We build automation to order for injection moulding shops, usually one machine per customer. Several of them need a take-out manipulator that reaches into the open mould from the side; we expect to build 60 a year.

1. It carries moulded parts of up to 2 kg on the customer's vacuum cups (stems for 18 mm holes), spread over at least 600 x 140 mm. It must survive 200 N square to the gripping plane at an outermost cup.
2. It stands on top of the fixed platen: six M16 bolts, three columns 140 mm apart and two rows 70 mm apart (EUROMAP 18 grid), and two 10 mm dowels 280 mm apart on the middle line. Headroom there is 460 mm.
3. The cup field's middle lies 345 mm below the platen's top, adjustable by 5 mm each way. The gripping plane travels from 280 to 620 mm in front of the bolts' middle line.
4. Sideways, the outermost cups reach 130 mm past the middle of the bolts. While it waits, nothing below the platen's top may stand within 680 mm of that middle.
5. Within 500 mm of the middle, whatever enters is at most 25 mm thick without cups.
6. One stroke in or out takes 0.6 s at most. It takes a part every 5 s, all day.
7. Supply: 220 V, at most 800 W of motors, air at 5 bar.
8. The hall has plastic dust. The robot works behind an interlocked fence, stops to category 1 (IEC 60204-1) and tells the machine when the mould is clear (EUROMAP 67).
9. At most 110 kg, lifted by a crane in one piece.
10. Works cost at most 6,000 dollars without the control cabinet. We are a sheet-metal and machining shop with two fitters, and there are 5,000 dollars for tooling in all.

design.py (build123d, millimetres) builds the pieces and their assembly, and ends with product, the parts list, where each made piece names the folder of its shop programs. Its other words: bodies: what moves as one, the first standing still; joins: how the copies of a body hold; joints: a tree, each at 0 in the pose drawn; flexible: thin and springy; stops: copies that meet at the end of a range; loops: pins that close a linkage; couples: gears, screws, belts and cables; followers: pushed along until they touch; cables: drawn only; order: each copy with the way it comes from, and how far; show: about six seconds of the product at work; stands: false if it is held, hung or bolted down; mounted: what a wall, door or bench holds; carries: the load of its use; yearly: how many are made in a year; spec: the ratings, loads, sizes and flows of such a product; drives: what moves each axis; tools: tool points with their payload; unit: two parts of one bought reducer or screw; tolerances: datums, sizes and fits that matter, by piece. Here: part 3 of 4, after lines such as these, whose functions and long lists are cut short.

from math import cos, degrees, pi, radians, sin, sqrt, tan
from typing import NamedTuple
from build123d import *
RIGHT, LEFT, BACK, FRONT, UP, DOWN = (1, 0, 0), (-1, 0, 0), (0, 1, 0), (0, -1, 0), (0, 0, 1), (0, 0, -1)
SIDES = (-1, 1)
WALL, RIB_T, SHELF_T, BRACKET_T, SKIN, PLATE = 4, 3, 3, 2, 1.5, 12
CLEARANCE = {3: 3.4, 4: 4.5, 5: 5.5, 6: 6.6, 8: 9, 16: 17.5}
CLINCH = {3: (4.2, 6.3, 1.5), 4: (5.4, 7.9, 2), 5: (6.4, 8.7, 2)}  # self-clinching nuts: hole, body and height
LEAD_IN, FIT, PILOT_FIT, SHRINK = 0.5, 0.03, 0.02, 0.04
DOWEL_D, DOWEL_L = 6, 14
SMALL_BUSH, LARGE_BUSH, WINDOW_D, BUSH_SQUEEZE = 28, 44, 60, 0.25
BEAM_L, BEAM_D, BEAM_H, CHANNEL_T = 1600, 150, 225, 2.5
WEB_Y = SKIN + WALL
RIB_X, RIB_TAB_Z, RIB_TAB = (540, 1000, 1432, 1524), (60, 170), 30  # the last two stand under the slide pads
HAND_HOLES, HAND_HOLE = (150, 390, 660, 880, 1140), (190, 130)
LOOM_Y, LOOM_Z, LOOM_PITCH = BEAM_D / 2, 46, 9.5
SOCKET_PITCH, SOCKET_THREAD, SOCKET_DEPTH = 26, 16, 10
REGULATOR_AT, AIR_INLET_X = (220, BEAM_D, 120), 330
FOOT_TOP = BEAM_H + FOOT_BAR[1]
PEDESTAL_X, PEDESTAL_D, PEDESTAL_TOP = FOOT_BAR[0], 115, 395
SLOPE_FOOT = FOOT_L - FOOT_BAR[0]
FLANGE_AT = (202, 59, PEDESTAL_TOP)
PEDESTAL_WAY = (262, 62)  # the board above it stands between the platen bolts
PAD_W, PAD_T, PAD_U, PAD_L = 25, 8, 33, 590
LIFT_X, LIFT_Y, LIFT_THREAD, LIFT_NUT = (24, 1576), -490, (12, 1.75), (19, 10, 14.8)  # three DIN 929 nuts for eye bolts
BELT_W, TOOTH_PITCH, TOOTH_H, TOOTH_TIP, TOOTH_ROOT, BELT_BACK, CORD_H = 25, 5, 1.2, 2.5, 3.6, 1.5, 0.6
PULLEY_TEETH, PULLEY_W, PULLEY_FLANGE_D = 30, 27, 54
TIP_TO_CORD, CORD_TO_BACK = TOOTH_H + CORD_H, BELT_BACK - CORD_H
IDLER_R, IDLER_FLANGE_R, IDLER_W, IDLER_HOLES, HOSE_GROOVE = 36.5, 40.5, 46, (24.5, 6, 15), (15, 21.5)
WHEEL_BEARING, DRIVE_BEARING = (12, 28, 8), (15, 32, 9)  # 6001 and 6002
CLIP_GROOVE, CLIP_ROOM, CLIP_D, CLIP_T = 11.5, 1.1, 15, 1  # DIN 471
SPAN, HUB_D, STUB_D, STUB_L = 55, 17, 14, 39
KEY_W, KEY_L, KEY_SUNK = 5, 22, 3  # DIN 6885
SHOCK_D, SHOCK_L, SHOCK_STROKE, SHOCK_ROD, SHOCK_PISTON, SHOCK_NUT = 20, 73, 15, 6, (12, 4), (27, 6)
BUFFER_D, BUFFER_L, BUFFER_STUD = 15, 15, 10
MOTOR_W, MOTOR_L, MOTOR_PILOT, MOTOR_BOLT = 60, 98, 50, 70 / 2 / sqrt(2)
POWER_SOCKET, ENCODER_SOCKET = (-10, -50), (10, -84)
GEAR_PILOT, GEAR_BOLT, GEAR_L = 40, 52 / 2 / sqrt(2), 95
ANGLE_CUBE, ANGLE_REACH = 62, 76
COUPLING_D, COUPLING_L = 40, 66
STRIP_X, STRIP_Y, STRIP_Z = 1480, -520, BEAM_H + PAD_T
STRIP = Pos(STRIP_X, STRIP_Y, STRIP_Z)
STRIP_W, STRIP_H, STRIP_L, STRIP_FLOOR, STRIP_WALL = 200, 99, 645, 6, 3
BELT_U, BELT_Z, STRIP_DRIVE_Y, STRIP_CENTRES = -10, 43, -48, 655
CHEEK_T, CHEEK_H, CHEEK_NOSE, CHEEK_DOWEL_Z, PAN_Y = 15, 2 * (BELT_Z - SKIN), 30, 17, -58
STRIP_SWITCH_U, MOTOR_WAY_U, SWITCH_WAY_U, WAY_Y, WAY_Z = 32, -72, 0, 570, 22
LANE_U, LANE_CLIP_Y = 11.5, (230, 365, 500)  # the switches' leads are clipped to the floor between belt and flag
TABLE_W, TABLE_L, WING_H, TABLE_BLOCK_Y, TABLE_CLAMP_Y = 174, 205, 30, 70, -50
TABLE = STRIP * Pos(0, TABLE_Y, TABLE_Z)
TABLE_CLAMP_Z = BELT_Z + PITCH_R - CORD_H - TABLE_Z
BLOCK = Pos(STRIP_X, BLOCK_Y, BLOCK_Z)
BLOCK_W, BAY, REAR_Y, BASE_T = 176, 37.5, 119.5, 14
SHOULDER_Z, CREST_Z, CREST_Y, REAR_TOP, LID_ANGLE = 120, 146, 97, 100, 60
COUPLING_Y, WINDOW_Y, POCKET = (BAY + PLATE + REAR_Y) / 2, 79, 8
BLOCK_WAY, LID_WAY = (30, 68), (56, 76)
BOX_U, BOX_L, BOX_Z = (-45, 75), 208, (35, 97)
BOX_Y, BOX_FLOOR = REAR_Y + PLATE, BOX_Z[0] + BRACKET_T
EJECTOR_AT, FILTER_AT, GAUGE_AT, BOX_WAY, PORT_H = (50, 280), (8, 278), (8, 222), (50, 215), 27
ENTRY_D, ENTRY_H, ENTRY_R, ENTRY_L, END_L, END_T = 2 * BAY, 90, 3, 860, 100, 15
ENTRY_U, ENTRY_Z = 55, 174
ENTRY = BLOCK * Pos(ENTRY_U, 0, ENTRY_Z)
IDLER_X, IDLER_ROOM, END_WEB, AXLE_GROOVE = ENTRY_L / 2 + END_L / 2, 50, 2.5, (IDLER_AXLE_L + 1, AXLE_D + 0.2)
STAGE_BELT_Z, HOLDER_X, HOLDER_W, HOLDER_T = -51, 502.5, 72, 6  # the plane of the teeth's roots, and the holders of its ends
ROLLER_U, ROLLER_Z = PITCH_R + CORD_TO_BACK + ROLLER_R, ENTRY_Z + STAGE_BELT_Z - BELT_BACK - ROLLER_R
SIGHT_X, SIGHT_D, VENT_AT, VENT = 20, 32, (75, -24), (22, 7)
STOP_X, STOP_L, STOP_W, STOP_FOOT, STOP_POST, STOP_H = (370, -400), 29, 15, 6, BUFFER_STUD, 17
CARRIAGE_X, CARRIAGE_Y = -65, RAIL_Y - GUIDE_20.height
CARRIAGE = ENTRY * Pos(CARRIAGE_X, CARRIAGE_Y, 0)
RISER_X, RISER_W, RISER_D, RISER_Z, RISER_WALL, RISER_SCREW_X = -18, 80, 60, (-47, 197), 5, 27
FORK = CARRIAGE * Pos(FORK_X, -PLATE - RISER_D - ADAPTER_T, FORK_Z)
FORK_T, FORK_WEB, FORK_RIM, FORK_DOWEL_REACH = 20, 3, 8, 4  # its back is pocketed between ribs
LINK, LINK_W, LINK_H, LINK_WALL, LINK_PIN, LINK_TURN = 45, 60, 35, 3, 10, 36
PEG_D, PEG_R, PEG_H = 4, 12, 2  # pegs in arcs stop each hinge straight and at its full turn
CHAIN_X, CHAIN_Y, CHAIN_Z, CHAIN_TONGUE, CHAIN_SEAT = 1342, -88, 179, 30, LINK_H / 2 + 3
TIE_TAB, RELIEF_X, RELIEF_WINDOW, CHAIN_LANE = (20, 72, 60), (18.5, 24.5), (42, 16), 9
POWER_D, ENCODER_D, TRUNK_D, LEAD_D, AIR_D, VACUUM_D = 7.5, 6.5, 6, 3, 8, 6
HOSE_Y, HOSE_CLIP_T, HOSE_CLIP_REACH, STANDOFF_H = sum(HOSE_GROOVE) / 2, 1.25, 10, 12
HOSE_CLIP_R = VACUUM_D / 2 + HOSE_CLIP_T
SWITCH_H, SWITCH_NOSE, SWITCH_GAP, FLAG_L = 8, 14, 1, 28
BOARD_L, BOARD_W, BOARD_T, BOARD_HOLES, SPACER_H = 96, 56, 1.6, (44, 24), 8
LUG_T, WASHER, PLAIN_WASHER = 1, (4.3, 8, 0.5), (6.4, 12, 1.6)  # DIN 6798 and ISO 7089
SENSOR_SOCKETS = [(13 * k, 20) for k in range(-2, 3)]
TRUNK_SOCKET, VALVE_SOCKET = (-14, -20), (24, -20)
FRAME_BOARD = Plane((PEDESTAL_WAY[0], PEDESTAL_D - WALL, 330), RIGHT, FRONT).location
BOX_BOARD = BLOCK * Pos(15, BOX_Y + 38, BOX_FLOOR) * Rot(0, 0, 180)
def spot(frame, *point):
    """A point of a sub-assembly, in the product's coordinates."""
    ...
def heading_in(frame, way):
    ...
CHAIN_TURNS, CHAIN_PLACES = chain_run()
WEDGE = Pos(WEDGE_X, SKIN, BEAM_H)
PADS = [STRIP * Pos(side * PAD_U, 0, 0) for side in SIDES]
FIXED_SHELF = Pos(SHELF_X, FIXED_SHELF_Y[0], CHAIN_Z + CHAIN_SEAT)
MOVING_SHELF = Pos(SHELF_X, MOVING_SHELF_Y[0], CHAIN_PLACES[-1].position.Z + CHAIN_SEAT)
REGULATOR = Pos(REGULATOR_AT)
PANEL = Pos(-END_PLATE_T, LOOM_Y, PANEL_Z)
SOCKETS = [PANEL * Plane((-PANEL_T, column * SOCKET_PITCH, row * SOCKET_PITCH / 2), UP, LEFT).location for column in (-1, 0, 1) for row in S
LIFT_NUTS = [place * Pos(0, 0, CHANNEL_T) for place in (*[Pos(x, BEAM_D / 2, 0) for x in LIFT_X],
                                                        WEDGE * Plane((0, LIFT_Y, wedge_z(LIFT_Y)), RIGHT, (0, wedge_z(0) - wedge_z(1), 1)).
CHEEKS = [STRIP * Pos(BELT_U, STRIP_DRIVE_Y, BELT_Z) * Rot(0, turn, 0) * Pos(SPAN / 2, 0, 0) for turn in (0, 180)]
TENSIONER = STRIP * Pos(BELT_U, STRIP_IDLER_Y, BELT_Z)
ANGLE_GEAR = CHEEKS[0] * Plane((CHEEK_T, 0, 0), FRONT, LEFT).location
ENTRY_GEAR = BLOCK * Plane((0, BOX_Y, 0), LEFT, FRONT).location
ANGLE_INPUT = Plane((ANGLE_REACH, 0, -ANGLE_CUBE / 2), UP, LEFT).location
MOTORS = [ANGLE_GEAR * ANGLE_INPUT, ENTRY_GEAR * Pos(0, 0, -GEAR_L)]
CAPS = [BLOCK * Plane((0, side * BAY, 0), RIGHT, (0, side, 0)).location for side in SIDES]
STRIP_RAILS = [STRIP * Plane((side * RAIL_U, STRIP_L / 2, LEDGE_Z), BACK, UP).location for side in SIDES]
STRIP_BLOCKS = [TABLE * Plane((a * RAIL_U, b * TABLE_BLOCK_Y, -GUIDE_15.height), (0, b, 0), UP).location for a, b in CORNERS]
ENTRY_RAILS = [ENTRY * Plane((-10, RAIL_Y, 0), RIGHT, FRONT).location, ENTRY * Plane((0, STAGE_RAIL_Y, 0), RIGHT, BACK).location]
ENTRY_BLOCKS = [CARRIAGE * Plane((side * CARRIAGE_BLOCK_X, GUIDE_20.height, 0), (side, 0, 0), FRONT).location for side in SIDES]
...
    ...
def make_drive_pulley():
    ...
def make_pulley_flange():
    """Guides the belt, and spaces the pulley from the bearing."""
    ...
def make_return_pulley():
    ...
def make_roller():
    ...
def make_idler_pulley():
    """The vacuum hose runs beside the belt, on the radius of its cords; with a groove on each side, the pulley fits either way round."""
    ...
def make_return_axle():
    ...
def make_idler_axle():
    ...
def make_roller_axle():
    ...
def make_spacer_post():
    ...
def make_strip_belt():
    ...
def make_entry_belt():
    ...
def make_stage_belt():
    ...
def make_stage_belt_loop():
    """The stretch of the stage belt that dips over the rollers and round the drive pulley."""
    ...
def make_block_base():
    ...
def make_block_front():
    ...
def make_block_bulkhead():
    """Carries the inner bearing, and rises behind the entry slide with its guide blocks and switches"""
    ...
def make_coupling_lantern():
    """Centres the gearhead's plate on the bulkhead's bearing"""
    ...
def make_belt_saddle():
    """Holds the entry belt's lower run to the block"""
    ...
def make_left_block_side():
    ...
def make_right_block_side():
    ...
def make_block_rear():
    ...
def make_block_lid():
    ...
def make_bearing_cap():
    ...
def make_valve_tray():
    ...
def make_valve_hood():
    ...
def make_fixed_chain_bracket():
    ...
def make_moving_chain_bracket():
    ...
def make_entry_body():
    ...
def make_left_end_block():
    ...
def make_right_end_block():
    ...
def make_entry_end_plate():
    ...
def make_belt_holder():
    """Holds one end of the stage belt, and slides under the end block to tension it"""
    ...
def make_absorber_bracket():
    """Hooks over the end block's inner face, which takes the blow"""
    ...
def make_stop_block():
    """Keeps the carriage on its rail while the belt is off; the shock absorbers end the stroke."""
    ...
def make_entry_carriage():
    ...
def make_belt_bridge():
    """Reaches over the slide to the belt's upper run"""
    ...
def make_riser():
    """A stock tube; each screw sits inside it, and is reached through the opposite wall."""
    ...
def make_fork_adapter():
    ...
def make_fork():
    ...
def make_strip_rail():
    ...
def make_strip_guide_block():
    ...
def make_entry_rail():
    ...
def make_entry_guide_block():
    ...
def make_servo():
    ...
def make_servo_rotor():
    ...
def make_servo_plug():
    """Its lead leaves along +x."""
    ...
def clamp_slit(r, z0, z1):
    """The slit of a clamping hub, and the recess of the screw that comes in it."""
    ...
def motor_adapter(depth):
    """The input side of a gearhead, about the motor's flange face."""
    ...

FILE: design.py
def make_entry_gearhead():
    with BuildPart() as p:
        with BuildSketch(Plane.XY.offset(-GEAR_L)):
            RectangleRounded(MOTOR_W, MOTOR_W, 4)
        extrude(amount=32)
        rods([(0, 0, 0)], DOWN, MOTOR_W - 0.5, GEAR_L - 32)
        rods([(0, 0, 0)], UP, GEAR_PILOT - FIT, 3)
        with Locations((0, 0, -GEAR_L)):
            motor_adapter(GEAR_L - 10)
        holes([(0, 0, 3)], DOWN, HUB_D + 0.1, 13)
        holes(square(GEAR_BOLT, GEAR_BOLT), DOWN, 5, 12)
    return p.part


def make_entry_gearhead_output():
    with BuildPart() as p:
        revolve(half_section([(0, -32), (14.95, -32), (14.95, -10.05), (HUB_D / 2, -10.05), (HUB_D / 2, 4), (STUB_D / 2, 4),
                              (STUB_D / 2, 35 - LEAD_IN), (STUB_D / 2 - LEAD_IN, 35), (0, 35)]), Axis.Z)
    return p.part


def make_gearhead_input():
    """The sun gear's shaft, with the hub that clamps the motor's."""
    with BuildPart() as p:
        rods([(0, 0, 4)], UP, 29.9, 58.5)
        seat((0, 0, 4), UP, STUB_D, 28)
        clamp_slit(15, 4, 32)
    return p.part


def make_strip_gearhead():
    with BuildPart() as p:
        with BuildSketch():
            RectangleRounded(ANGLE_CUBE, ANGLE_CUBE, 4)
        extrude(amount=-ANGLE_CUBE)
        with BuildSketch(Plane(ANGLE_INPUT)):
            RectangleRounded(MOTOR_W, MOTOR_W, 4)
        extrude(amount=24)
        rods([(0, 0, 0)], UP, GEAR_PILOT - FIT, 2.5)
        with Locations(ANGLE_INPUT):
            rods([(0, 0, 20)], UP, MOTOR_W - 8, ANGLE_REACH - ANGLE_CUBE / 2 - 20)
            motor_adapter(ANGLE_REACH - 8)
        holes([(0, 0, 2.5)], DOWN, 25.1, 55)
        holes([(0, 0, -47.4)], DOWN, 34.1, 5.1)
        holes(square(GEAR_BOLT, GEAR_BOLT), DOWN, 5, 12)
    return p.part


def make_strip_gearhead_output():
    with BuildPart() as p:
        rods([(0, 0, -2)], UP, 25, 54.4)
        seat((0, 0, -2), UP, STUB_D, 40)
        cuboid(0, keyway_top(STUB_D), -KEY_W / 2, KEY_W / 2, -2, 38, Mode.SUBTRACT)
        rods([(0, 0, 47.5)], UP, 34, 4.9)
    return p.part


def make_coupling():
    r, half = COUPLING_D / 2, COUPLING_L / 2
    with BuildPart() as p:
        revolve(half_section(mirrored([(r - 2, 8), (r, 8), (r, half), (STUB_D / 2 + LEAD_IN, half), (STUB_D / 2, half - LEAD_IN)])), Axis.Z)
        cuboid(0, keyway_top(STUB_D), -KEY_W / 2, KEY_W / 2, -half, -7, Mode.SUBTRACT)
        for side in SIDES:
            clamp_slit(r, side * 10, side * half)
    return p.part


def ring(bore, outside, width):
    with BuildPart() as p:
        with BuildSketch():
            Circle(outside / 2)
            Circle(bore / 2, mode=Mode.SUBTRACT)
        extrude(amount=width)
    return p.part


def make_drive_bearing_inner():
    return ring(DRIVE_BEARING[0], 20.4, DRIVE_BEARING[2])


def make_drive_bearing_outer():
    return ring(20.5, *DRIVE_BEARING[1:])


def make_wheel_bearing_inner():
    return ring(WHEEL_BEARING[0], 17.1, WHEEL_BEARING[2])


def make_wheel_bearing_outer():
    return ring(17.2, *WHEEL_BEARING[1:])


def make_shock_absorber():
    """Its nose is the solid stop."""
    piston_d, piston_l = SHOCK_PISTON
    with BuildPart() as p:
        rods([(0, 0, 0)], DOWN, SHOCK_D, SHOCK_L)
        chamfer(p.edges().filter_by(GeomType.CIRCLE), 1)
        for side in SIDES:  # spanner flats
            cuboid(-SHOCK_D, SHOCK_D, side * 9, side * SHOCK_D, -SHOCK_L, 8 - SHOCK_L, Mode.SUBTRACT)
        holes([(0, 0, 0)], DOWN, SHOCK_ROD + 0.05, SHOCK_STROKE)
        holes([(0, 0, -SHOCK_STROKE)], DOWN, piston_d + 0.05, SHOCK_STROKE + piston_l)
    return p.part


def make_absorber_rod():
    with BuildPart() as p:
        rods([(0, 0, SHOCK_STROKE)], DOWN, SHOCK_ROD, 2 * SHOCK_STROKE)
        rods([(0, 0, -SHOCK_STROKE)], DOWN, *SHOCK_PISTON)
        chamfer(p.edges().sort_by(Axis.Z)[-1], LEAD_IN)
    return p.part


def make_buffer():
    with BuildPart() as p:
        rods([(0, 0, 0)], UP, BUFFER_D, BUFFER_L)
        fillet(p.edges().sort_by(Axis.Z)[-1], 2)
        rods([(0, 0, 0)], DOWN, 4, BUFFER_STUD)
    return p.part


# ---- Bought: cable chain
def link_cheeks(pin_x, far_x, y0, notched):
    """A pair of cheeks from y0 outward, round about the pin; notched, their far end clears the next link's."""
    r = LINK_H / 2
    with BuildSketch(at_y(-y0), at_y(y0 + LINK_WALL)) as cheeks:
        rect(pin_x, far_x + notched * (8.5 if far_x < pin_x else -8.5), -r, r)
        discs([(pin_x, 0)], LINK_H, Mode.ADD)
        if notched:
            discs([(far_x, 0)], LINK_H + 0.6)
    return cheeks.sketch


OUTER_CHEEK, INNER_CHEEK = LINK_W / 2 - LINK_WALL, LINK_W / 2 - 2 * LINK_WALL - 0.2


def link_pins(x, pegs=(0,)):
    for side in SIDES:
        rods([(x, side * INNER_CHEEK, 0)], (0, side, 0), LINK_PIN - 0.2, 2 * LINK_WALL)
        rods([(x + PEG_R * cos(radians(turn)), side * INNER_CHEEK, -PEG_R * sin(radians(turn))) for turn in pegs], (0, side, 0), PEG_D, LINK_WALL + PEG_H)


def link_eyes():
    """The holes for the pins, and the arcs in which the pegs run."""
    holes([(0, -LINK_W / 2, 0)], BACK, LINK_PIN, LINK_W)
    with BuildSketch(at_y(-OUTER_CHEEK), at_y(OUTER_CHEEK + PEG_H)) as arcs:
        with BuildLine(mode=Mode.PRIVATE):
            path = CenterArc((0, 0), PEG_R, -LINK_TURN, LINK_TURN)
        SlotArc(path, PEG_D + 0.4)
    extrude(arcs.sketch, PEG_H, dir=FRONT, mode=Mode.SUBTRACT)


def make_chain_link():
    r, half = LINK_H / 2, LINK_W / 2
    with BuildPart() as p:
        for side in SIDES:
            cuboid(12, LINK - 12, -half, half, side * (r - LINK_WALL), side * r)
            cuboid(r + 0.5, LINK - r - 0.5, side * INNER_CHEEK, side * half, -r, r)
        extrude(link_cheeks(0, LINK, OUTER_CHEEK, True), LINK_WALL)
        extrude(link_cheeks(LINK, 0, INNER_CHEEK, True), LINK_WALL)
        link_eyes()
        link_pins(LINK)
    return p.part


def relief_frame(x, half):
    with BuildSketch(at_x(x)) as frame:
        Rectangle(2 * half, LINK_H)
        RectangleRounded(*RELIEF_WINDOW, 4, mode=Mode.SUBTRACT)
    extrude(frame.sketch, RELIEF_X[1] - RELIEF_X[0])


def make_chain_fixed_end():
    r, reach = LINK_H / 2, CHAIN_TONGUE + 10
    with BuildPart() as p:
        cuboid(-reach, -20, -INNER_CHEEK - LINK_WALL, INNER_CHEEK + LINK_WALL, r - LINK_WALL, CHAIN_SEAT)
        extrude(link_cheeks(0, -reach, INNER_CHEEK, False), LINK_WALL)
        link_pins(0, pegs=(0, LINK_TURN))  # a peg at each end of the arc locks the first link
        relief_frame(-RELIEF_X[1], INNER_CHEEK)
        clearance_holes(CHAIN_SCREWS[0], CHAIN_PLACES[0], CHAIN_SCREWS[0].grip)
    return p.part


def make_chain_moving_end():
    r, reach = LINK_H / 2, CHAIN_TONGUE + 10
    with BuildPart() as p:
        cuboid(20, reach, -LINK_W / 2, LINK_W / 2, -CHAIN_SEAT, LINK_WALL - r)
        extrude(link_cheeks(0, reach, OUTER_CHEEK, False), LINK_WALL)
        relief_frame(RELIEF_X[0], OUTER_CHEEK)
        link_eyes()
        clearance_holes(CHAIN_SCREWS[1], CHAIN_PLACES[-1], CHAIN_SCREWS[1].grip)
    return p.part


def make_cable_clamp():
    """Takes the pull off the cables at each end of the chain"""
    with BuildPart() as p:
        with BuildSketch(at_x(0)):
            RectangleRounded(*(size + 2 * BUSH_SQUEEZE for size in RELIEF_WINDOW), 4)
            for place, d in enumerate((ENCODER_D, POWER_D, TRUNK_D, AIR_D)):
                discs([(CHAIN_LANE * (place - 1.5), 0)], d)
        extrude(amount=RELIEF_X[1] - RELIEF_X[0])
    return p.part


# ---- Electrics and air
def make_junction_board():
    with BuildPart() as p:
        with BuildSketch():
            Rectangle(BOARD_L, BOARD_W)
            discs(square(*BOARD_HOLES), 3.2)
        extrude(amount=BOARD_T)
    return p.part


def hexagon(across, height, d, depth):
    """A hexagon with a thread from its top."""
    with BuildSketch() as outline:
        RegularPolygon(across / 2, 6, major_radius=False)
    extrude(outline.sketch, height)
    holes([(0, 0, height)], DOWN, d, depth)


def make_board_spacer():
    with BuildPart() as p:
        hexagon(5.5, SPACER_H, 3, 6)
        rods([(0, 0, 0)], DOWN, 3, 4)
    return p.part


def make_clip_spacer():
    with BuildPart() as p:
        hexagon(7, STANDOFF_H, 4, 8)
        rods([(0, 0, 0)], DOWN, 4, 8)
    return p.part


def make_hose_clip():
    with BuildPart() as p:
        cuboid(-5, HOSE_CLIP_REACH, -5, 5, 0, 2 * HOSE_CLIP_T)
        rods([(HOSE_CLIP_REACH, -5, HOSE_CLIP_R)], BACK, 2 * HOSE_CLIP_R, 10)
        holes([(HOSE_CLIP_REACH, -5, HOSE_CLIP_R)], BACK, VACUUM_D, 10)
        holes([(0, 0, 0)], UP, CLEARANCE[4], 2 * HOSE_CLIP_T)
    return p.part


def make_proximity_switch():
    with BuildPart() as p:
        cuboid(-8, SWITCH_NOSE + 6, -6, 6, 0, 4.5)
        cuboid(SWITCH_NOSE - 8, SWITCH_NOSE + 6, -6, 6, 0, SWITCH_H)
        holes([(0, 0, 0)], UP, CLEARANCE[4], 4.5)
    return p.part


def panel_socket(poles, pin_d):
    """An M12 connector to IEC 61076-2, whose plug locks on with its union nut"""
    with BuildPart() as p:
        with BuildSketch():
            RegularPolygon(9.5, 6, major_radius=False)
        extrude(amount=4)
        rods([(0, 0, 0)], DOWN, SOCKET_THREAD, SOCKET_DEPTH)
        rods([(0, 0, 4)], UP, 12, 10)
        holes([(0, 0, 5)], UP, 9, 9)
        cuboid(3.8, 4.6, -0.7, 0.7, 5, 14)  # key
        with PolarLocations(2.8, poles, 180 / poles):
            rods([(0, 0, 5)], UP, pin_d, 6)
    return p.part


def make_base_connector():
    return panel_socket(4, 1.5)


def make_encoder_connector():
    return panel_socket(8, 0.8)


def make_signal_connector():
    return panel_socket(12, 0.6)


def make_earth_lug():
    with BuildPart() as p:
        with BuildSketch():
            SlotCenterPoint((-6, 0), (0, 0), 10)
            Circle(WASHER[0] / 2, mode=Mode.SUBTRACT)
        extrude(amount=LUG_T)
        rods([(-9, 0, 2.6)], LEFT, 5, 9)
    return p.part


def make_toothed_washer():
    return ring(*WASHER)


def make_washer_m6():
    return ring(*PLAIN_WASHER)


def push_in_bush(hole, bore):
    r, neck = hole / 2, hole / 2 + BUSH_SQUEEZE
    with BuildPart() as p:
        revolve(half_section([(bore / 2, -6), (r - 1, -6), (neck, -4.5), (neck, 0), (r + 1.5, 0), (r + 1.5, 1), (r, 2), (bore / 2, 2)]), Axis.Z)
    return p.part


def make_small_grommet():
    return push_in_bush(SMALL_BUSH, SMALL_BUSH - 4)


def make_large_grommet():
    return push_in_bush(LARGE_BUSH, LARGE_BUSH - 5)


def make_window_plug():
    return push_in_bush(WINDOW_D, 0)


def make_sight_plug():
    return push_in_bush(SIGHT_D, 0)


def make_air_regulator():
    """Has no bowl, so it works whichever way up the robot is mounted"""
    with BuildPart() as p:
        cuboid(-36, 36, 0, 3, 0, 36)
        cuboid(-20, 20, 3, 54, -18, 18)
        rods([(0, 34, 18)], UP, 30, 45)  # knob
        rods([(0, 54, 0)], BACK, 34, 10)  # gauge
        rods([(-38, 34, 0)], RIGHT, 14, 76)
        holes([(-38, 34, 0)], RIGHT, 8, 76)
        clearance_holes(REGULATOR_SCREWS, REGULATOR, 3)
    return p.part


def air_unit(width, length, height):
    """A body on two lugs, with a push-in port at each end."""
    cuboid(-20.5, 20.5, -6, 6, 0, 4)
    cuboid(-width / 2, width / 2, 4 - length / 2, length / 2 - 4, 0, height)
    rods([(0, -length / 2, PORT_H)], BACK, 12, length)
    holes([(0, -length / 2, PORT_H)], BACK, 4, length)
    clearance_holes(AIR_SCREWS[0], EJECTOR, 4)


EJECTOR_L, FILTER_L, GAUGE_L = 54, 58, 36


def make_vacuum_ejector():
    with BuildPart() as p:
        air_unit(18, EJECTOR_L, EJECTOR_H)
        tapped_holes(VALVE_SCREWS, EJECTOR, 6.8)
    return p.part


def make_vacuum_valve():
    with BuildPart() as p:
        cuboid(-7.5, 7.5, -22, 22, 0, 14)
        fillet(p.edges().filter_by(Axis.Y).group_by(Axis.Z)[-1], 2)
        clearance_holes(VALVE_SCREWS, EJECTOR * Pos(0, 0, EJECTOR_H), 14)
    return p.part


def make_vacuum_filter():
    with BuildPart() as p:
        rods([(0, 8 - FILTER_L / 2, PORT_H)], BACK, 21, FILTER_L - 16)
        air_unit(8, FILTER_L, PORT_H)
    return p.part


def make_vacuum_switch():
    with BuildPart() as p:
        air_unit(22, GAUGE_L, 40)
    return p.part


def make_vacuum_manifold():
    """One inlet and four self-sealing outlets for the user's cups."""
    outlets = [(0, 16 * (k - 1.5), 40) for k in range(4)]
    with BuildPart() as p:
        cuboid(-7, 7, -44, 52, 0, 4)
        cuboid(-11, 11, -32, 32, 0, 28)
        rods([MANIFOLD_INLET], FRONT, 12, 8)
        rods(outlets, DOWN, 12, 12)
        holes([MANIFOLD_INLET], FRONT, 6, 68)
        holes(outlets, DOWN, 4, 24)
        clearance_holes(MANIFOLD_SCREWS, MANIFOLD, 4)
    return p.part


# ---- Bought: fasteners
def make_screw(standard, d, length):
    head_d, head_h = {CAP: ({3: 5.5, 4: 7, 5: 8.5, 6: 10, 8: 13}[d], d), BUTTON: (min(1.9 * d, 14), 0.55 * d), PAN: (5.6, 2.4)}[standard]
    with BuildPart() as p:
        rods([(0, 0, 0)], UP, head_d, head_h)
        fillet(p.edges().sort_by(Axis.Z)[-1], (0.1 if standard == CAP else 0.8) * head_h)
        rods([(0, 0, 0)], DOWN, d, length)
        with BuildSketch(Plane.XY.offset(head_h)):
            RegularPolygon((0.4 if standard == CAP else 0.3) * d, 6, major_radius=False)
        extrude(amount=-0.55 * head_h, mode=Mode.SUBTRACT)
    return p.part


NUT_M4 = (4, 7, 3.2)  # DIN 557


def make_slot_nut_m4():
    d, width, height = NUT_M4
    with BuildPart() as p:
        cuboid(-width / 2, width / 2, -width / 2, width / 2, -height, 0)
        holes([(0, 0, 0)], DOWN, d, height)
    return p.part


def make_absorber_nut():
    with BuildPart() as p:
        hexagon(*SHOCK_NUT, SHOCK_D, SHOCK_NUT[1])
    return p.part


def make_lifting_nut():
    across, height, pilot = LIFT_NUT
    with BuildPart() as p:
        rods([(0, 0, 0)], DOWN, pilot - 0.1, 1.4)
        hexagon(across, height, LIFT_THREAD[0], 2 * height)
    return p.part


def make_clinch_nut(d):
    shank, body, height = CLINCH[d]
    with BuildPart() as p:
        revolve(half_section([(d / 2, -0.9), (shank / 2, -0.9), (shank / 2, 0), (body / 2, 0), (body / 2, height), (d / 2, height)]), Axis.Z)
    return p.part


def make_dowel():
    with BuildPart() as p:
        rods([(0, 0, 0)], UP, DOWEL_D, DOWEL_L)
        chamfer(p.edges().filter_by(GeomType.CIRCLE), 0.6)
    return p.part


def make_key():
    with BuildPart() as p:
        with BuildSketch():
            SlotOverall(KEY_L, KEY_W)
        extrude(amount=KEY_W)
    return p.part


def make_snap_ring():
    lugs = [(6.7, side * 2) for side in SIDES]
    with BuildPart() as p:
        with BuildSketch():
            Circle(CLIP_D / 2)
            discs(lugs, 3, Mode.ADD)
            discs(lugs, 1.7)
            Circle(CLIP_GROOVE / 2, mode=Mode.SUBTRACT)
            rect(0, CLIP_D, -0.6, 0.6, mode=Mode.SUBTRACT)
        extrude(amount=CLIP_T)
    return p.part


# ---- Places of the small parts
def facing(point, way):
    return Plane(point, z_dir=way).location


def fitted(standard, d, length):
    """Every screw of one size, in its place."""
    screw = make_screw(standard, d, length)
    return [facing(point, -joint.way) * screw for joint in SCREWED if joint[:3] == (standard, d, length) for point in joint.seats]


def clinched(d):
    return placed([facing(point, nuts.way) for nuts in CLINCHED if nuts.d == d for point in nuts.seats], make_clinch_nut(d))


def nut_places(joints):
    return [Plane(point + joint.way * joint.grip, RIGHT, -joint.way).location for joint in joints for point in joint.seats]


def placed(places, piece):
    return [place * piece for place in places]


PLUGS = [motor * Plane((MOTOR_W / 2, *socket), UP, RIGHT).location for motor in MOTORS for socket in (POWER_SOCKET, ENCODER_SOCKET)]
DRIVE_BEARINGS = [drive * Rot(turn, 0, 0) * Pos(0, 0, SPAN / 2) for drive in DRIVES for turn in (0, 180)]
WHEEL_BEARINGS = [face * Pos(0, 0, -WHEEL_BEARING[2]) for face in WHEEL_FACES]
BUFFERS = [stop * facing((0, 0, STOP_H - BUFFER_D / 2), LEFT) for stop in STOPS]
DOWELS = [*[(Pos(point) * Pos(0, 0, -PAD_T), f"Slide pad-{k + 1}") for k, point in enumerate(PAD_DOWELS)],
          *[(Pos(point) * Pos(0, 0, -DOWEL_L / 2), "Strip carriage-1") for point in BASE_DOWELS],
          *[(facing(point, FRONT) * Pos(0, 0, FORK_DOWEL_REACH - DOWEL_L), "Fork adapter-1") for point in FORK_DOWELS],
          *[(facing(point, FRONT) * Pos(0, 0, RISER_WALL - DOWEL_L), "Entry carriage-1") for point in RISER_DOWELS],
          *[(facing(point, FRONT) * Pos(0, 0, -DOWEL_L / 2), "Drive plate-1") for point in CHEEK_DOWELS]]
LARGE_GROMMETS = [*[facing((x, LOOM_Y, LOOM_Z), LEFT) for x in RIB_X[:3]], Pos(*PEDESTAL_WAY, BEAM_H), facing((CHAIN_X, SKIN, CHAIN_Z), FRONT)]
SMALL_GROMMETS = [*[STRIP * Pos(u, WAY_Y, -PAD_T) for u in (MOTOR_WAY_U, SWITCH_WAY_U)], facing((AIR_INLET_X, *REGULATOR_AT[1:]), BACK),
                  BLOCK * Pos(*BOX_WAY, BOX_FLOOR), BLOCK * facing((BLOCK_WAY[0], BOX_Y + BRACKET_T, BLOCK_WAY[1]), BACK), BLOCK * Pos(*LID_WAY, CREST_Z + SKIN),
                  *[STRIP * facing((u, WAY_Y, 0), DOWN) for u in (MOTOR_WAY_U, SWITCH_WAY_U)], STRIP * facing((MOTOR_WAY_U, -PLATE, WAY_Z), FRONT)]
EARTH_LUGS = [Plane(screw.seats[0] + screw.way * screw.grip, eye, -screw.way).location for screw, eye in ((EARTH_SCREW, UP), (PANEL_EARTH_SCREW, FRONT))]

if __name__ == "__main__":
    assembly = Compound(children=[
        make_beam_channel(),  # Beam channel-1
        make_beam_web(),  # Beam web-1
        *placed([Pos(x, 0, 0) for x in RIB_X], make_beam_rib()),  # Beam rib
        Pos(BEAM_L - RIB_T, 0, 0) * make_beam_end_cap(),  # Beam end cap-1
        make_beam_end_frame(),  # Beam end frame-1
        make_beam_end_plate(),  # Beam end plate-1

        PANEL * make_connector_panel(),  # Connector panel-1
        make_beam_cover(),  # Beam cover-1
        *placed([Pos(x, WEB_Y, BEAM_H) for x in (0, SLOPE_FOOT)], make_foot_bar()),  # Foot bar
        make_pedestal_back(),  # Pedestal back-1
        Pos(PEDESTAL_X, WEB_Y, BEAM_H) * make_pedestal_end(),  # Pedestal end-1
        Pos(SLOPE_FOOT, WEB_Y, FOOT_TOP) * Rot(0, -45, 0) * make_pedestal_slope(),  # Pedestal slope-1
        make_pedestal_cover(),  # Pedestal cover-1
        Pos(FLANGE_AT) * make_mounting_flange(),  # Mounting flange-1
        WEDGE * make_wedge_bracket(),  # Wedge bracket-1
        WEDGE * make_wedge_floor(),  # Wedge floor-1
        WEDGE * make_outer_wedge_rib(),  # Outer wedge rib-1
        WEDGE * make_inner_wedge_rib(),  # Inner wedge rib-1
        *placed(PADS, make_slide_pad()),  # Slide pad
        STRIP * make_strip_body(),  # Strip body-1
        STRIP * make_drive_plate(),  # Drive plate-1
        STRIP * Pos(0, STRIP_L, 0) * make_tail_plate(),  # Tail plate-1
        *placed(CHEEKS, make_bearing_cheek()),  # Bearing cheek
        TENSIONER * make_tension_block(),  # Tension block-1
        STRIP * Pos(0, 0, STRIP_H) * make_strip_cover(),  # Strip cover-1
        STRIP * make_housing_hood(),  # Housing hood-1
        STRIP * make_housing_pan(),  # Housing pan-1
        TABLE * make_strip_carriage(),  # Strip carriage-1
        TABLE * make_belt_anchor(),  # Belt anchor-1
        *placed(CLAMPS, make_belt_clamp()),  # Belt clamp
        STRIP_FLAG * make_strip_flag(),  # Strip flag-1
        *placed(ENTRY_FLAGS, make_entry_flag()),  # Entry flag
        *placed(DRIVES, make_drive_shaft()),  # Drive shaft
        *placed(DRIVES, make_drive_pulley()),  # Drive pulley
        *placed([drive * Rot(turn, 0, 0) * Pos(0, 0, PULLEY_W / 2) for drive in DRIVES for turn in (0, 180)], make_pulley_flange()),  # Pulley flange
        WHEELS[0] * make_return_pulley(),  # Return pulley-1
        *placed(WHEELS[1:3], make_roller()),  # Roller
        *placed(WHEELS[3:], make_idler_pulley()),  # Idler pulley
        WHEELS[0] * make_return_axle(),  # Return axle-1
        *placed(WHEELS[3:], make_idler_axle()),  # Idler axle
        *placed(WHEELS[1:3], make_roller_axle()),  # Roller axle
        *placed([BLOCK * facing((u, 0, z), BACK) for u, z in TIE_POINTS[:4]], make_spacer_post()),  # Spacer post
        BLOCK * make_block_base(),  # Block base-1
        BLOCK * make_block_front(),  # Block front-1
        BLOCK * make_block_bulkhead(),  # Block bulkhead-1
        LANTERN * make_coupling_lantern(),  # Coupling lantern-1
        BLOCK * make_belt_saddle(),  # Belt saddle-1
        BLOCK * make_left_block_side(),  # Left block side-1
        BLOCK * make_right_block_side(),  # Right block side-1
        BLOCK * make_block_rear(),  # Block rear-1
        BLOCK * make_block_lid(),  # Block lid-1
        *placed(CAPS, make_bearing_cap()),  # Bearing cap
        BLOCK * make_valve_tray(),  # Valve tray-1
        BLOCK * make_valve_hood(),  # Valve hood-1
        FIXED_SHELF * make_fixed_chain_bracket(),  # Fixed chain bracket-1
        MOVING_SHELF * make_moving_chain_bracket(),  # Moving chain bracket-1
        ENTRY * make_entry_body(),  # Entry body-1
        ENDS[0] * make_left_end_block(),  # Left end block-1
        ENDS[1] * make_right_end_block(),  # Right end block-1
        *placed(HOLDERS, make_belt_holder()),  # Belt holder
        *placed(SHOCK_BRACKETS, make_absorber_bracket()),  # Absorber bracket
        *placed([end * Pos(END_L, 0, 0) for end in ENDS], make_entry_end_plate()),  # Entry end plate
        *placed(STOPS, make_stop_block()),  # Stop block
        CARRIAGE * make_entry_carriage(),  # Entry carriage-1
        CARRIAGE * make_belt_bridge(),  # Belt bridge-1
        RISER * make_riser(),  # Riser-1
        FORK * make_fork_adapter(),  # Fork adapter-1
        FORK * make_fork(),  # Fork-1
        TABLE * Plane((BELT_U - BELT_W / 2, TABLE_CLAMP_Y, TABLE_CLAMP_Z + CORD_H), BACK, RIGHT).location * make_strip_belt(),  # Strip belt-1
        ENTRY * Plane((CARRIAGE_X, BELT_W / 2, IDLER_R + TIP_TO_CORD), RIGHT, FRONT).location * make_entry_belt(),  # Entry belt-1
        ENTRY * Plane((-STAGE_RUN / 2, BELT_W / 2, STAGE_BELT_Z - CORD_H), LEFT, FRONT).location * make_stage_belt(),  # Stage belt-1
        BLOCK * Plane((-ROLLER_U, BELT_W / 2, ENTRY_Z + STAGE_BELT_Z - CORD_H), LEFT, FRONT).location * make_stage_belt_loop(),  # Stage belt loop-1
        *placed(STRIP_RAILS, make_strip_rail()),  # Strip rail
        *placed(STRIP_BLOCKS, make_strip_guide_block()),  # Strip guide block
        *placed(ENTRY_RAILS, make_entry_rail()),  # Entry rail
        *placed(ENTRY_BLOCKS + STAGE_BLOCKS, make_entry_guide_block()),  # Entry guide block
        *placed(MOTORS, make_servo()),  # Servo
        *placed(MOTORS, make_servo_rotor()),  # Servo rotor
        *placed(PLUGS, make_servo_plug()),  # Servo plug
        ANGLE_GEAR * make_strip_gearhead(),  # Strip gearhead-1
        MOTORS[0] * make_gearhead_input(),  # Strip gearhead input-1
        DRIVES[0] * Pos(0, 0, SPAN / 2 + CHEEK_T) * make_strip_gearhead_output(),  # Strip gearhead output-1
        ENTRY_GEAR * make_entry_gearhead(),  # Entry gearhead-1
        MOTORS[1] * make_gearhead_input(),  # Entry gearhead input-1
        ENTRY_GEAR * make_entry_gearhead_output(),  # Entry gearhead output-1
        DRIVES[1] * Pos(0, 0, COUPLING_Y) * make_coupling(),  # Coupling-1
        *placed(DRIVE_BEARINGS, make_drive_bearing_inner()),  # Drive bearing inner
        *placed(DRIVE_BEARINGS, make_drive_bearing_outer()),  # Drive bearing outer
        *placed(WHEEL_BEARINGS, make_wheel_bearing_inner()),  # Wheel bearing inner
        *placed(WHEEL_BEARINGS, make_wheel_bearing_outer()),  # Wheel bearing outer
        *placed(WHEEL_FACES, make_snap_ring()),  # Snap ring
        *placed([drive * key.location for drive in DRIVES for key in KEY_PLACES], make_key()),  # Key
        *placed(BUFFERS, make_buffer()),  # Buffer
        *placed(SHOCKS, make_shock_absorber()),  # Shock absorber
        *placed(SHOCKS, make_absorber_rod()),  # Absorber rod
        *placed(SHOCK_NUTS, make_absorber_nut()),  # Absorber nut
        CHAIN_PLACES[0] * make_chain_fixed_end(),  # Chain fixed end-1
        *placed(CHAIN_PLACES[:-1], make_chain_link()),  # Chain link
        CHAIN_PLACES[-1] * make_chain_moving_end(),  # Chain moving end-1
        *placed([CHAIN_PLACES[0] * Pos(-RELIEF_X[1], 0, 0), CHAIN_PLACES[-1] * Pos(RELIEF_X[0], 0, 0)], make_cable_clamp()),  # Cable clamp
        *placed([board * Pos(0, 0, SPACER_H) for board in (FRAME_BOARD, BOX_BOARD)], make_junction_board()),  # Junction board
        *placed([board * Pos(point) for board in (FRAME_BOARD, BOX_BOARD) for point in square(*BOARD_HOLES)], make_board_spacer()),  # Board spacer
        *placed(SWITCHES, make_proximity_switch()),  # Proximity switch
        *placed(SOCKETS[:2], make_base_connector()),  # Base connector
        *placed(SOCKETS[2:4], make_encoder_connector()),  # Encoder connector
        *placed(SOCKETS[4:], make_signal_connector()),  # Signal connector
        *placed(EARTH_LUGS, make_earth_lug()),  # Earth lug
        *placed([lug * Pos(0, 0, LUG_T) for lug in EARTH_LUGS], make_toothed_washer()),  # Toothed washer
        *placed(LARGE_GROMMETS, make_large_grommet()),  # Large grommet
        *placed(SMALL_GROMMETS, make_small_grommet()),  # Small grommet
        *placed([BLOCK * facing((side * BLOCK_W / 2, WINDOW_Y, 0), (side, 0, 0)) for side in SIDES], make_window_plug()),  # Window plug
        ENDS[1] * facing((SIGHT_X, -BAY, 0), FRONT) * make_sight_plug(),  # Sight plug-1
        REGULATOR * make_air_regulator(),  # Air regulator-1
        EJECTOR * make_vacuum_ejector(),  # Vacuum ejector-1
        EJECTOR * Pos(0, 0, EJECTOR_H) * make_vacuum_valve(),  # Vacuum valve-1
        FILTER * make_vacuum_filter(),  # Vacuum filter-1
        GAUGE * make_vacuum_switch(),  # Vacuum switch-1
        MANIFOLD * make_vacuum_manifold(),  # Vacuum manifold-1
        STANDOFF * make_clip_spacer(),  # Clip spacer-1
        *placed(HOSE_CLIPS + LANE_CLIPS, make_hose_clip()),  # Hose clip
        *placed([place for place, _ in DOWELS], make_dowel()),  # Dowel
        *placed(nut_places([*STOP_SCREWS, *ENTRY_FLAG_SCREWS]), make_slot_nut_m4()),  # Slot nut M4
        *placed(LIFT_NUTS, make_lifting_nut()),  # Lifting nut
        *placed([facing(point, FRONT) for point in ADAPTER_SCREWS.seats + LOCK_SCREWS.seats], make_washer_m6()),  # Washer M6
        *clinched(3),  # Clinch nut M3
        *clinched(4),  # Clinch nut M4
        *clinched(5),  # Clinch nut M5
        *fitted(CAP, 3, 20),  # Cap screw M3x20
        *fitted(CAP, 4, 12),  # Cap screw M4x12
        *fitted(CAP, 4, 16),  # Cap screw M4x16
        *fitted(CAP, 4, 20),  # Cap screw M4x20
        *fitted(CAP, 4, 35),  # Cap screw M4x35
        *fitted(CAP, 5, 12),  # Cap screw M5x12
        *fitted(CAP, 5, 16),  # Cap screw M5x16
        *fitted(CAP, 5, 25),  # Cap screw M5x25
        *fitted(CAP, 5, 30),  # Cap screw M5x30
        *fitted(CAP, 5, 65),  # Cap screw M5x65
        *fitted(CAP, 5, 120),  # Cap screw M5x120
        *fitted(CAP, 6, 16),  # Cap screw M6x16
        *fitted(CAP, 6, 20),  # Cap screw M6x20
        *fitted(CAP, 6, 25),  # Cap screw M6x25
        *fitted(CAP, 8, 14),  # Cap screw M8x14
        *fitted(PAN, 3, 6),  # Pan screw M3x6
        *fitted(BUTTON, 4, 6),  # Button screw M4x6
        *fitted(BUTTON, 4, 8),  # Button screw M4x8
        *fitted(BUTTON, 4, 10),  # Button screw M4x10
        *fitted(BUTTON, 4, 12),  # Button screw M4x12
        *fitted(BUTTON, 4, 16),  # Button screw M4x16
        *fitted(BUTTON, 5, 10),  # Button screw M5x10
        *fitted(BUTTON, 5, 12),  # Button screw M5x12
        *fitted(BUTTON, 8, 35),  # Button screw M8x35
    ])


# ---- Cables and tubes
def laid(body, frame, corners, d):
    """Points and directions along straight runs whose corners are rounded to a little over three diameters."""
    points = [spot(frame, *corner) for corner in corners]
    ways = [(b - a).normalized() for a, b in zip(points, points[1:])]
    through = [[body, points[0], ways[0]]]
    for point, before, after in zip(points[1:], ways, ways[1:]):
        tangent = 3.2 * d * tan(radians(before.get_angle(after)) / 2)
        through += [[body, point - before * tangent, before], [body, point + after * tangent, after]]
    return [*through, [body, points[-1], ways[-1]]]


def cable(d, *runs, finish="black rubber"):
    return {"d": d, "finish": finish, "through": [point for run in runs for point in run]}


def loom(x, column, row):
    return x, LOOM_Y + column * LOOM_PITCH, LOOM_Z + row * LOOM_PITCH


def socket(board, at, above=0):
    return spot(board, *at, SPACER_H + BOARD_T + above)


def from_panel(k, lane, above=0):
    """From the back of a connector into its lane of the loom."""
    start = spot(SOCKETS[k], above, 0, -SOCKET_DEPTH)
    return [start, (50, start.Y, start.Z), loom(190, *lane)]


def strip_servo_cable(d, k, lane, side, plug):
    x, y, z = spot(STRIP, MOTOR_WAY_U + 4.5 * side, WAY_Y, WAY_Z)
    end, turn_y = spot(plug, 15, 0, 10), STRIP_Y - 114 + 6 * side
    corners = [*from_panel(k, lane), loom(x, *lane), (x, loom(x, *lane)[1], 100), (x, y, 160), (x, y, z), (x, turn_y, z), (end.X, turn_y, end.Z), end]
    return cable(d, laid("frame", WORLD, corners, d))


def chain_cable(d, start, lane, place, rise_y, rise_z, rest):
    """From start along the beam, through the chain at its place of four, and up behind the moving bracket."""
    x, end = CHAIN_X + CHAIN_LANE * (place - 1.5), CHAIN_PLACES[-1].position
    fixed = [*start, loom(x, *lane), (x, loom(x, *lane)[1], CHAIN_Z), (x, CHAIN_Y + LINK / 2, CHAIN_Z)]
    links = [[f"link {k + 1}", spot(link, LINK / 2, x - CHAIN_X, 0), heading_in(link, RIGHT)] for k, link in enumerate(CHAIN_PLACES[:-1])]
    moving = [(x, end.Y + LINK / 2, end.Z), (x, rise_y, end.Z), (x, rise_y, rise_z), *rest]
    return cable(d, laid("frame", WORLD, fixed, d), links, laid("strip", WORLD, moving, d))


def entry_servo_cable(d, k, lane, place, rise_y, plug):
    end = spot(plug, 15, 0, 10)
    return chain_cable(d, from_panel(k, lane), lane, place, rise_y, end.Z - 16, [(end.X, rise_y, end.Z), end])


def carriage_trunk():
    x, y, _ = spot(BLOCK, BOX_WAY[0] + 6, BOX_WAY[1] + 3, 0)
    above = socket(BOX_BOARD, TRUNK_SOCKET, 40)
    return chain_cable(TRUNK_D, from_panel(5, (0, 1)), (0, 1), 2, y, 390, [(x, y, 390), (x, y, above.Z), above, socket(BOX_BOARD, TRUNK_SOCKET)])


def air_tube():
    x, y, _ = spot(BLOCK, BOX_WAY[0], BOX_WAY[1] - 4.5, 0)
    outlet, inlet = spot(REGULATOR, 38, 34, 0), spot(EJECTOR, 0, -EJECTOR_L / 2, PORT_H)
    start = [outlet, (AIR_INLET_X, outlet.Y, outlet.Z), (AIR_INLET_X, LOOM_Y + LOOM_PITCH, outlet.Z), loom(AIR_INLET_X, 1, 1)]
    return chain_cable(AIR_D, start, (1, 1), 3, y, 378, [(x, y, 378), (x, y, inlet.Z), inlet])


def to_frame_board(at, lane, way_y):
    end = socket(FRAME_BOARD, at)
    return [loom(end.X, *lane), (end.X, loom(0, *lane)[1], 120), (end.X, way_y, 175), (end.X, way_y, end.Z), end]


def strip_switch_lead(k):
    """It runs beside the belt to the grommet; the two long leads lie side by side in the clips"""
    start, lane = spot(SWITCHES[k], SWITCH_NOSE, 6, 4), (1, -0.5 * k)
    run_x, (x, y, _) = STRIP_X + LANE_U + LEAD_D * (k - 0.5), spot(STRIP, SWITCH_WAY_U + 6 + 3.4 * (k - 1), WAY_Y, 0)
    corners = [start, (run_x, start.Y, start.Z), (run_x, y - 20, start.Z), (x, y, start.Z), (x, y, 160), (x, loom(x, *lane)[1], 100), loom(x, *lane)]
    return cable(LEAD_D, laid("frame", WORLD, corners + to_frame_board(SENSOR_SOCKETS[3 - k], lane, PEDESTAL_WAY[1] - 6), LEAD_D))


def entry_switch_lead(k):
    start, end = local([spot(SWITCHES[3 + k], SWITCH_NOSE, 6, 4), socket(BOX_BOARD, SENSOR_SOCKETS[3 - k])], BLOCK)
    shift, z = 3.4 * (k - 1.5), BLOCK_WAY[1] + 5
    u, y = LID_WAY[0] + shift, LID_WAY[1] + 4
    corners = [start, (start.X, y + 3.4 * (1 - k), start.Z), (u, y, start.Z), (u, y, z),
               (BLOCK_WAY[0] + shift, REAR_Y - 8, z), (BLOCK_WAY[0] + shift, BOX_Y + 7, z), (end.X, end.Y, z), end]
    return cable(LEAD_D, laid("strip", BLOCK, corners, LEAD_D))


def earth_leads():
    """From the earth pins of the two power inlets to the pedestal and to the panel."""
    foot, z, beside = loom(PEDESTAL_WAY[0] - 6, 0, 2), FOOT_TOP + 17, (POWER_D + LEAD_D) / 2
    (end, lug), pin = (spot(place, -18, 0, 2.6) for place in EARTH_LUGS), spot(SOCKETS[0], beside, 0, -SOCKET_DEPTH)
    turn_x, turn_y = pin.X + 20, lug.Y + 10
    runs = ([*from_panel(1, (0, 2), beside), foot, (*foot[:2], z), (end.X, end.Y, z), end],
            [pin, (turn_x, pin.Y, pin.Z), (turn_x, turn_y, lug.Z), (lug.X, turn_y, lug.Z), lug])
    return [cable(LEAD_D, laid("frame", WORLD, run, LEAD_D), finish="green plastic") for run in runs]


def box_lead(corners, at):
    end = local([socket(BOX_BOARD, at)], BLOCK)[0]
    return cable(LEAD_D, laid("strip", BLOCK, [*corners, (end.X, end.Y, corners[-1][2]), end], LEAD_D))


def vacuum_hose():
    """Clipped to the block and to the carriage, and reeved over the right idler like the belt, so its length never changes"""
    u, z, cord = FILTER_AT[0], BOX_FLOOR + PORT_H, IDLER_R + TIP_TO_CORD
    clips = [spot(clip, HOSE_CLIP_REACH, 0, HOSE_CLIP_R) for clip in HOSE_CLIPS]
    (held,), (led, inlet) = local(clips[:1], BLOCK), local([clips[1], spot(MANIFOLD, *MANIFOLD_INLET)], CARRIAGE)
    in_block = [(u, GAUGE_AT[1] - GAUGE_L / 2, z), (u, BOX_Y + 46, z), (BLOCK_WAY[0], BOX_Y + 18, z), (BLOCK_WAY[0], held.Y, z), (BLOCK_WAY[0], held.Y, held.Z),
                held + (12, 0, 0), (held.X + 60, HOSE_Y, ENTRY_Z - cord), (held.X + 80, HOSE_Y, ENTRY_Z - cord)]
    on_idler = [["stage", spot(ENTRY, IDLER_X + TAKE_UP[1] + cord * sin(turn), HOSE_Y, -cord * cos(turn)), (cos(turn), 0, sin(turn))]
                for turn in (k * pi / 4 for k in range(5))]
    rise_x, over_z = led.X - 25, inlet.Z + 24
    on_fork = [(led.X + 70, led.Y, cord), (led.X + 50, led.Y, cord), led + (12, 0, 0), (rise_x, led.Y, led.Z), (rise_x, led.Y, over_z), (inlet.X, inlet.Y, over_z), inlet]
    return cable(VACUUM_D, laid("strip", BLOCK, in_block, VACUUM_D), on_idler, laid("fork", CARRIAGE, on_fork, VACUUM_D))


def vacuum_tubes():
    (ejector_u, ejector_y), (u, filter_y), z, turn_y = EJECTOR_AT, FILTER_AT, BOX_FLOOR + PORT_H, BOX_Y + BOX_L - 10
    to_filter = [(ejector_u, ejector_y + EJECTOR_L / 2, z), (ejector_u, turn_y, z), (u, turn_y, z), (u, filter_y + FILTER_L / 2, z)]
    to_switch = [(u, filter_y - FILTER_L / 2, z), (u, GAUGE_AT[1] + GAUGE_L / 2, z)]
    return [cable(VACUUM_D, laid("strip", BLOCK, to_filter, VACUUM_D)), cable(VACUUM_D, laid("strip", BLOCK, to_switch, VACUUM_D)), vacuum_hose()]


# ---- Order of assembly
def copies(piece, first, last=None):
    return [f"{piece}-{k}" for k in range(first, (last or first) + 1)]


def put(names, way, travel):
    return {"put": [names] if isinstance(names, str) else names, "from": way, "travel": travel}


def screwed(*joints):
    return [put(joint.names, -joint.way, joint.length + 2) for joint in joints]


def pressed_in(*all_nuts):
    return [put(nuts.names, nuts.way, 10) for nuts in all_nuts]


def group(name, first, *steps):
    return {"group": name, "steps": [{"put": [first]}, *steps]}


def rings(kind, k):
    return [f"{kind} bearing inner-{k}", f"{kind} bearing outer-{k}"]


def shaft_group(k):
    axis, radial, a, b = heading_in(DRIVES[k - 1], UP), heading_in(DRIVES[k - 1], RIGHT), 2 * k - 1, 2 * k
    return group(f"shaft {k}", f"Drive shaft-{k}", put(f"Key-{a}", radial, 10), put(f"Drive pulley-{k}", -axis, 60),
                 put(f"Pulley flange-{a}", axis, 70), put(f"Pulley flange-{b}", -axis, 30),
                 put(rings("Drive", a), axis, 55), put(rings("Drive", b), -axis, 15), put(f"Key-{b}", radial, 25))


WHEEL_COPIES = ["Return pulley-1", *copies("Roller", 1, 2), *copies("Idler pulley", 1, 2)]
AXLE_COPIES = ["Return axle-1", *copies("Roller axle", 1, 2), *copies("Idler axle", 1, 2)]
WHEEL_BODIES = ["strip idler", "left roller", "right roller", "left idler", "right idler"]


def wheel_group(k):
    axis, a, b = heading_in(WHEELS[k - 1], UP), 2 * k - 1, 2 * k
    return group(f"wheel {k}", WHEEL_COPIES[k - 1], put(rings("Wheel", a), axis, 15), put(rings("Wheel", b), -axis, 15),
                 put(AXLE_COPIES[k - 1], axis, 70), put(f"Snap ring-{a}", axis, 30), put(f"Snap ring-{b}", -axis, 30))


def gearhead(axis):
    return [f"{axis} gearhead-1", f"{axis} gearhead input-1", f"{axis} gearhead output-1"]


def servo_steps(k, way):
    return [put([f"Servo-{k}", f"Servo rotor-{k}"], way, 40), *screwed(MOTOR_SCREWS[k - 1]), put(copies("Servo plug", 2 * k - 1, 2 * k), LEFT, 20)]


def absorber_steps(k):
    """It is screwed in from behind; the strip axis has its lock nuts behind the plates, the entry axis ahead of the brackets."""
    way = heading_in(SHOCKS[k - 1], UP)
    return [put([f"Shock absorber-{k}", f"Absorber rod-{k}"], -way, 90), put(f"Absorber nut-{k}", way if k > 2 else -way, 60)]


def clamp_group(name, carrier, way, *clamps):
    """Clamps hang slack on their screws until the belt's ends are pushed in."""
    return group(name, carrier, put([f"Belt clamp-{k}" for k in clamps], way, 20), *screwed(*[BELT_SCREWS[k - 1] for k in clamps]))


def through_hand_hole(k):
    hole_x = max(x for x in HAND_HOLES if x < RIB_X[k])
    return {"put": [f"Large grommet-{k + 1}"], "path": [(hole_x - RIB_X[k], 0, 0), (0, 0, BEAM_H / 2 - LOOM_Z), (0, -BEAM_D, 0)]}


WEDGE_RIBS = ["Outer wedge rib-1", "Inner wedge rib-1"]
CONNECTORS = [name for kind in ("Base", "Encoder", "Signal") for name in copies(f"{kind} connector", 1, 2)]

FRAME_ORDER = [
    {"put": ["Beam channel-1"]}, *pressed_in(*CHANNEL_NUTS), put(copies("Lifting nut", 1, 2), UP, 20),
    put([*copies("Beam rib", 1, 4), "Beam end frame-1", "Beam end cap-1"], FRONT, 160), put("Beam web-1", FRONT, 20),
    put("Pedestal end-1", UP, 200), put("Pedestal slope-1", BACK, 160), put("Pedestal back-1", BACK, 60), put(copies("Foot bar", 1, 2), BACK, 160),
    put("Mounting flange-1", UP, 20), group("wedge", "Wedge bracket-1", *pressed_in(WEDGE_NUTS), put(WEDGE_RIBS, DOWN, 150)), put("@wedge", FRONT, 20),
    group("wedge floor", "Wedge floor-1", put("Lifting nut-3", heading_in(LIFT_NUTS[2], UP), 20)), put("@wedge floor", DOWN, 220), put(copies("Slide pad", 1, 2), UP, 20),
    *[through_hand_hole(k) for k in range(3)], {"put": ["Large grommet-4"], "path": [(0, 0, 105), (0, -100, 0)]},
    put("Large grommet-5", FRONT, 20), put(copies("Small grommet", 1, 2), UP, 20), put("Small grommet-3", BACK, 20),
    put(copies("Board spacer", 1, 4), FRONT, 130),
    put("Earth lug-1", FRONT, 160), put("Toothed washer-1", FRONT, 160), *screwed(EARTH_SCREW), put("Air regulator-1", BACK, 20), *screwed(REGULATOR_SCREWS),
    put("Beam end plate-1", LEFT, 20), *screwed(END_SCREWS),
    group("panel", "Connector panel-1", put("Earth lug-2", RIGHT, 20), put("Toothed washer-2", RIGHT, 20), *screwed(PANEL_EARTH_SCREW), put(CONNECTORS, LEFT, 20)),
    put("@panel", LEFT, 40), *screwed(PANEL_SCREWS),
    group("fixed shelf", "Fixed chain bracket-1", *pressed_in(SHELF_NUTS[0])), put("@fixed shelf", LEFT, 30), *screwed(FIXED_SHELF_SCREWS)]
STRIP_ORDER = [
    shaft_group(1), wheel_group(1),
    group("drive plate", "Drive plate-1", put(copies("Dowel", 9, 12), FRONT, 15), *absorber_steps(1), put("Small grommet-9", FRONT, 90)),
    group("strip drive", "Bearing cheek-1", put(gearhead("Strip"), RIGHT, 20), *screwed(GEAR_SCREWS[0]), put("@shaft 1", LEFT, 60),
          put("Bearing cheek-2", LEFT, 20), put("@drive plate", BACK, 70), *screwed(*CHEEK_SCREWS)),
    group("strip slide", "Strip body-1", put(copies("Strip rail", 1, 2), UP, 70), *screwed(*STRIP_RAIL_SCREWS), put(copies("Strip guide block", 1, 4), FRONT, 280),
          put(copies("Proximity switch", 1, 3), UP, 110), *screwed(STRIP_SWITCH_SCREWS), put(copies("Hose clip", 3, 5), UP, 110), *screwed(LANE_SCREWS),
          put("@strip drive", FRONT, 30), *screwed(DRIVE_PLATE_SCREWS), put(copies("Small grommet", 7, 8), DOWN, 10)),
    put(copies("Dowel", 1, 2), UP, 20), put("@strip slide", UP, 30), *[put(joint.names, UP, STRIP_H + 15) for joint in PAD_SCREWS],
    group("tensioner", "Tension block-1", put("@wheel 1", BACK, 60), *screwed(RETAINING_SCREWS)), put("@tensioner", BACK, 80),
    group("tail", "Tail plate-1", *absorber_steps(2)), put("@tail", BACK, 40), *screwed(TAIL_PLATE_SCREWS, TENSION_SCREWS),
    put(copies("Washer M6", 5, 6), BACK, 35), *screwed(LOCK_SCREWS),
    clamp_group("anchor", "Belt anchor-1", DOWN, 1, 2),
    group("table", "Strip carriage-1", put("Strip flag-1", DOWN, 20), *screwed(STRIP_FLAG_SCREWS), put("@anchor", DOWN, 30), *screwed(ANCHOR_SCREWS)),
    put("@table", UP, 110), *screwed(*TABLE_SCREWS), {"put": ["Strip belt-1"], "in_place": "threaded"},
    put(copies("Dowel", 3, 4), UP, 20), put("Block base-1", UP, 20), *screwed(BASE_SCREWS)]
BLOCK_ORDER = [
    shaft_group(2), wheel_group(2), wheel_group(3),
    group("block face", "Block front-1", put("Bearing cap-1", BACK, 20), *screwed(CAP_SCREWS[0])),
    group("entry drive", "Block rear-1", put(gearhead("Entry"), BACK, 45), *screwed(GEAR_SCREWS[1])),
    group("block", "Block bulkhead-1", put("Coupling lantern-1", BACK, 20), put("Bearing cap-2", FRONT, 20), *screwed(CAP_SCREWS[1]),
          put("Clip spacer-1", FRONT, 20), put("Hose clip-1", FRONT, 20), *screwed(HOSE_SCREWS[0]), put(copies("Spacer post", 1, 4), FRONT, 20),
          put("@wheel 2", FRONT, 90), put("@wheel 3", FRONT, 90), *screwed(POST_SCREWS[1]), put("@shaft 2", FRONT, 120), put("@block face", FRONT, 20),
          *screwed(POST_SCREWS[0]), put("Coupling-1", BACK, 80), put("Left block side-1", LEFT, 20), *screwed(SIDE_SCREWS[0]),
          put("@entry drive", BACK, 40), *screwed(REAR_SCREWS[0]), put(copies("Proximity switch", 4, 7), UP, 20), *screwed(ENTRY_SWITCH_SCREWS)),
    put("@block", UP, 30), *screwed(FRONT_FOOT_SCREWS, REAR_FOOT_SCREWS)]
# The entry slide is built and belted on the bench, where it is turned over for the saddle's clamp to lie in its groove.
ENTRY_ORDER = [
    wheel_group(4), wheel_group(5), clamp_group("bridge", "Belt bridge-1", DOWN, 3, 4),
    *[clamp_group(f"holder {k}", f"Belt holder-{k}", UP, k + 5) for k in (1, 2)],
    *[group(f"bracket {k}", f"Absorber bracket-{k}", *absorber_steps(k + 2)) for k in (1, 2)],
    group("entry slide", "Entry body-1", put(copies("Slot nut M4", 1, 8), RIGHT, ENTRY_L + 10), put("Entry rail-1", FRONT, 30), put("Entry rail-2", BACK, 30),
          *screwed(*ENTRY_RAIL_SCREWS), put(copies("Entry guide block", 1, 4), LEFT, 580), put(copies("Stop block", 1, 2), UP, 20), *screwed(*STOP_SCREWS),
          put("Buffer-1", LEFT, 15), put("Buffer-2", RIGHT, 15), put(copies("Entry flag", 1, 2), UP, 20), *screwed(*ENTRY_FLAG_SCREWS),
          put("Left end block-1", LEFT, 20), put("Right end block-1", RIGHT, 20), put("@wheel 4", LEFT, 110), put("@wheel 5", RIGHT, 110),
          put("Entry carriage-1", FRONT, 20), *screwed(*CARRIAGE_SCREWS), put("@bridge", UP, 30), *screwed(BRIDGE_SCREWS),
          put("Belt clamp-5", DOWN, 30), {"put": ["Entry belt-1"], "in_place": "threaded"}, put("Belt saddle-1", DOWN, 30), *screwed(BELT_SCREWS[4]),
          put("Entry end plate-1", LEFT, 20), put("Entry end plate-2", RIGHT, 20), *screwed(*TIE_SCREWS, *IDLER_SCREWS),
          put("@holder 1", DOWN, 20), put("@holder 2", DOWN, 20), *screwed(*HOLDER_SCREWS),
          put("@bracket 1", BACK, 30), put("@bracket 2", BACK, 30), *screwed(*SHOCK_SCREWS), put("Hose clip-2", UP, 30), *screwed(HOSE_SCREWS[1])),
    put("@entry slide", UP, 120), *screwed(*STAGE_SCREWS, SADDLE_SCREWS),
    {"put": ["Stage belt-1", "Stage belt loop-1"], "in_place": "threaded"},  # through the block's open right side
    put("Right block side-1", RIGHT, 120), *screwed(SIDE_SCREWS[1], REAR_SCREWS[1]), put("Block lid-1", UP, 110), *screwed(*LID_SCREWS), put("Small grommet-6", UP, 20),
    put(copies("Dowel", 7, 8), FRONT, 15), put("Riser-1", FRONT, 20), *screwed(RISER_SCREWS), put("Vacuum manifold-1", RIGHT, 20), *screwed(MANIFOLD_SCREWS),
    group("fork", "Fork adapter-1", put(copies("Dowel", 5, 6), FRONT, 15)), put("@fork", FRONT, 40), put(copies("Washer M6", 1, 4), BACK, 70), *screwed(ADAPTER_SCREWS),
    put("Fork-1", FRONT, 20), *screwed(FORK_SCREWS)]
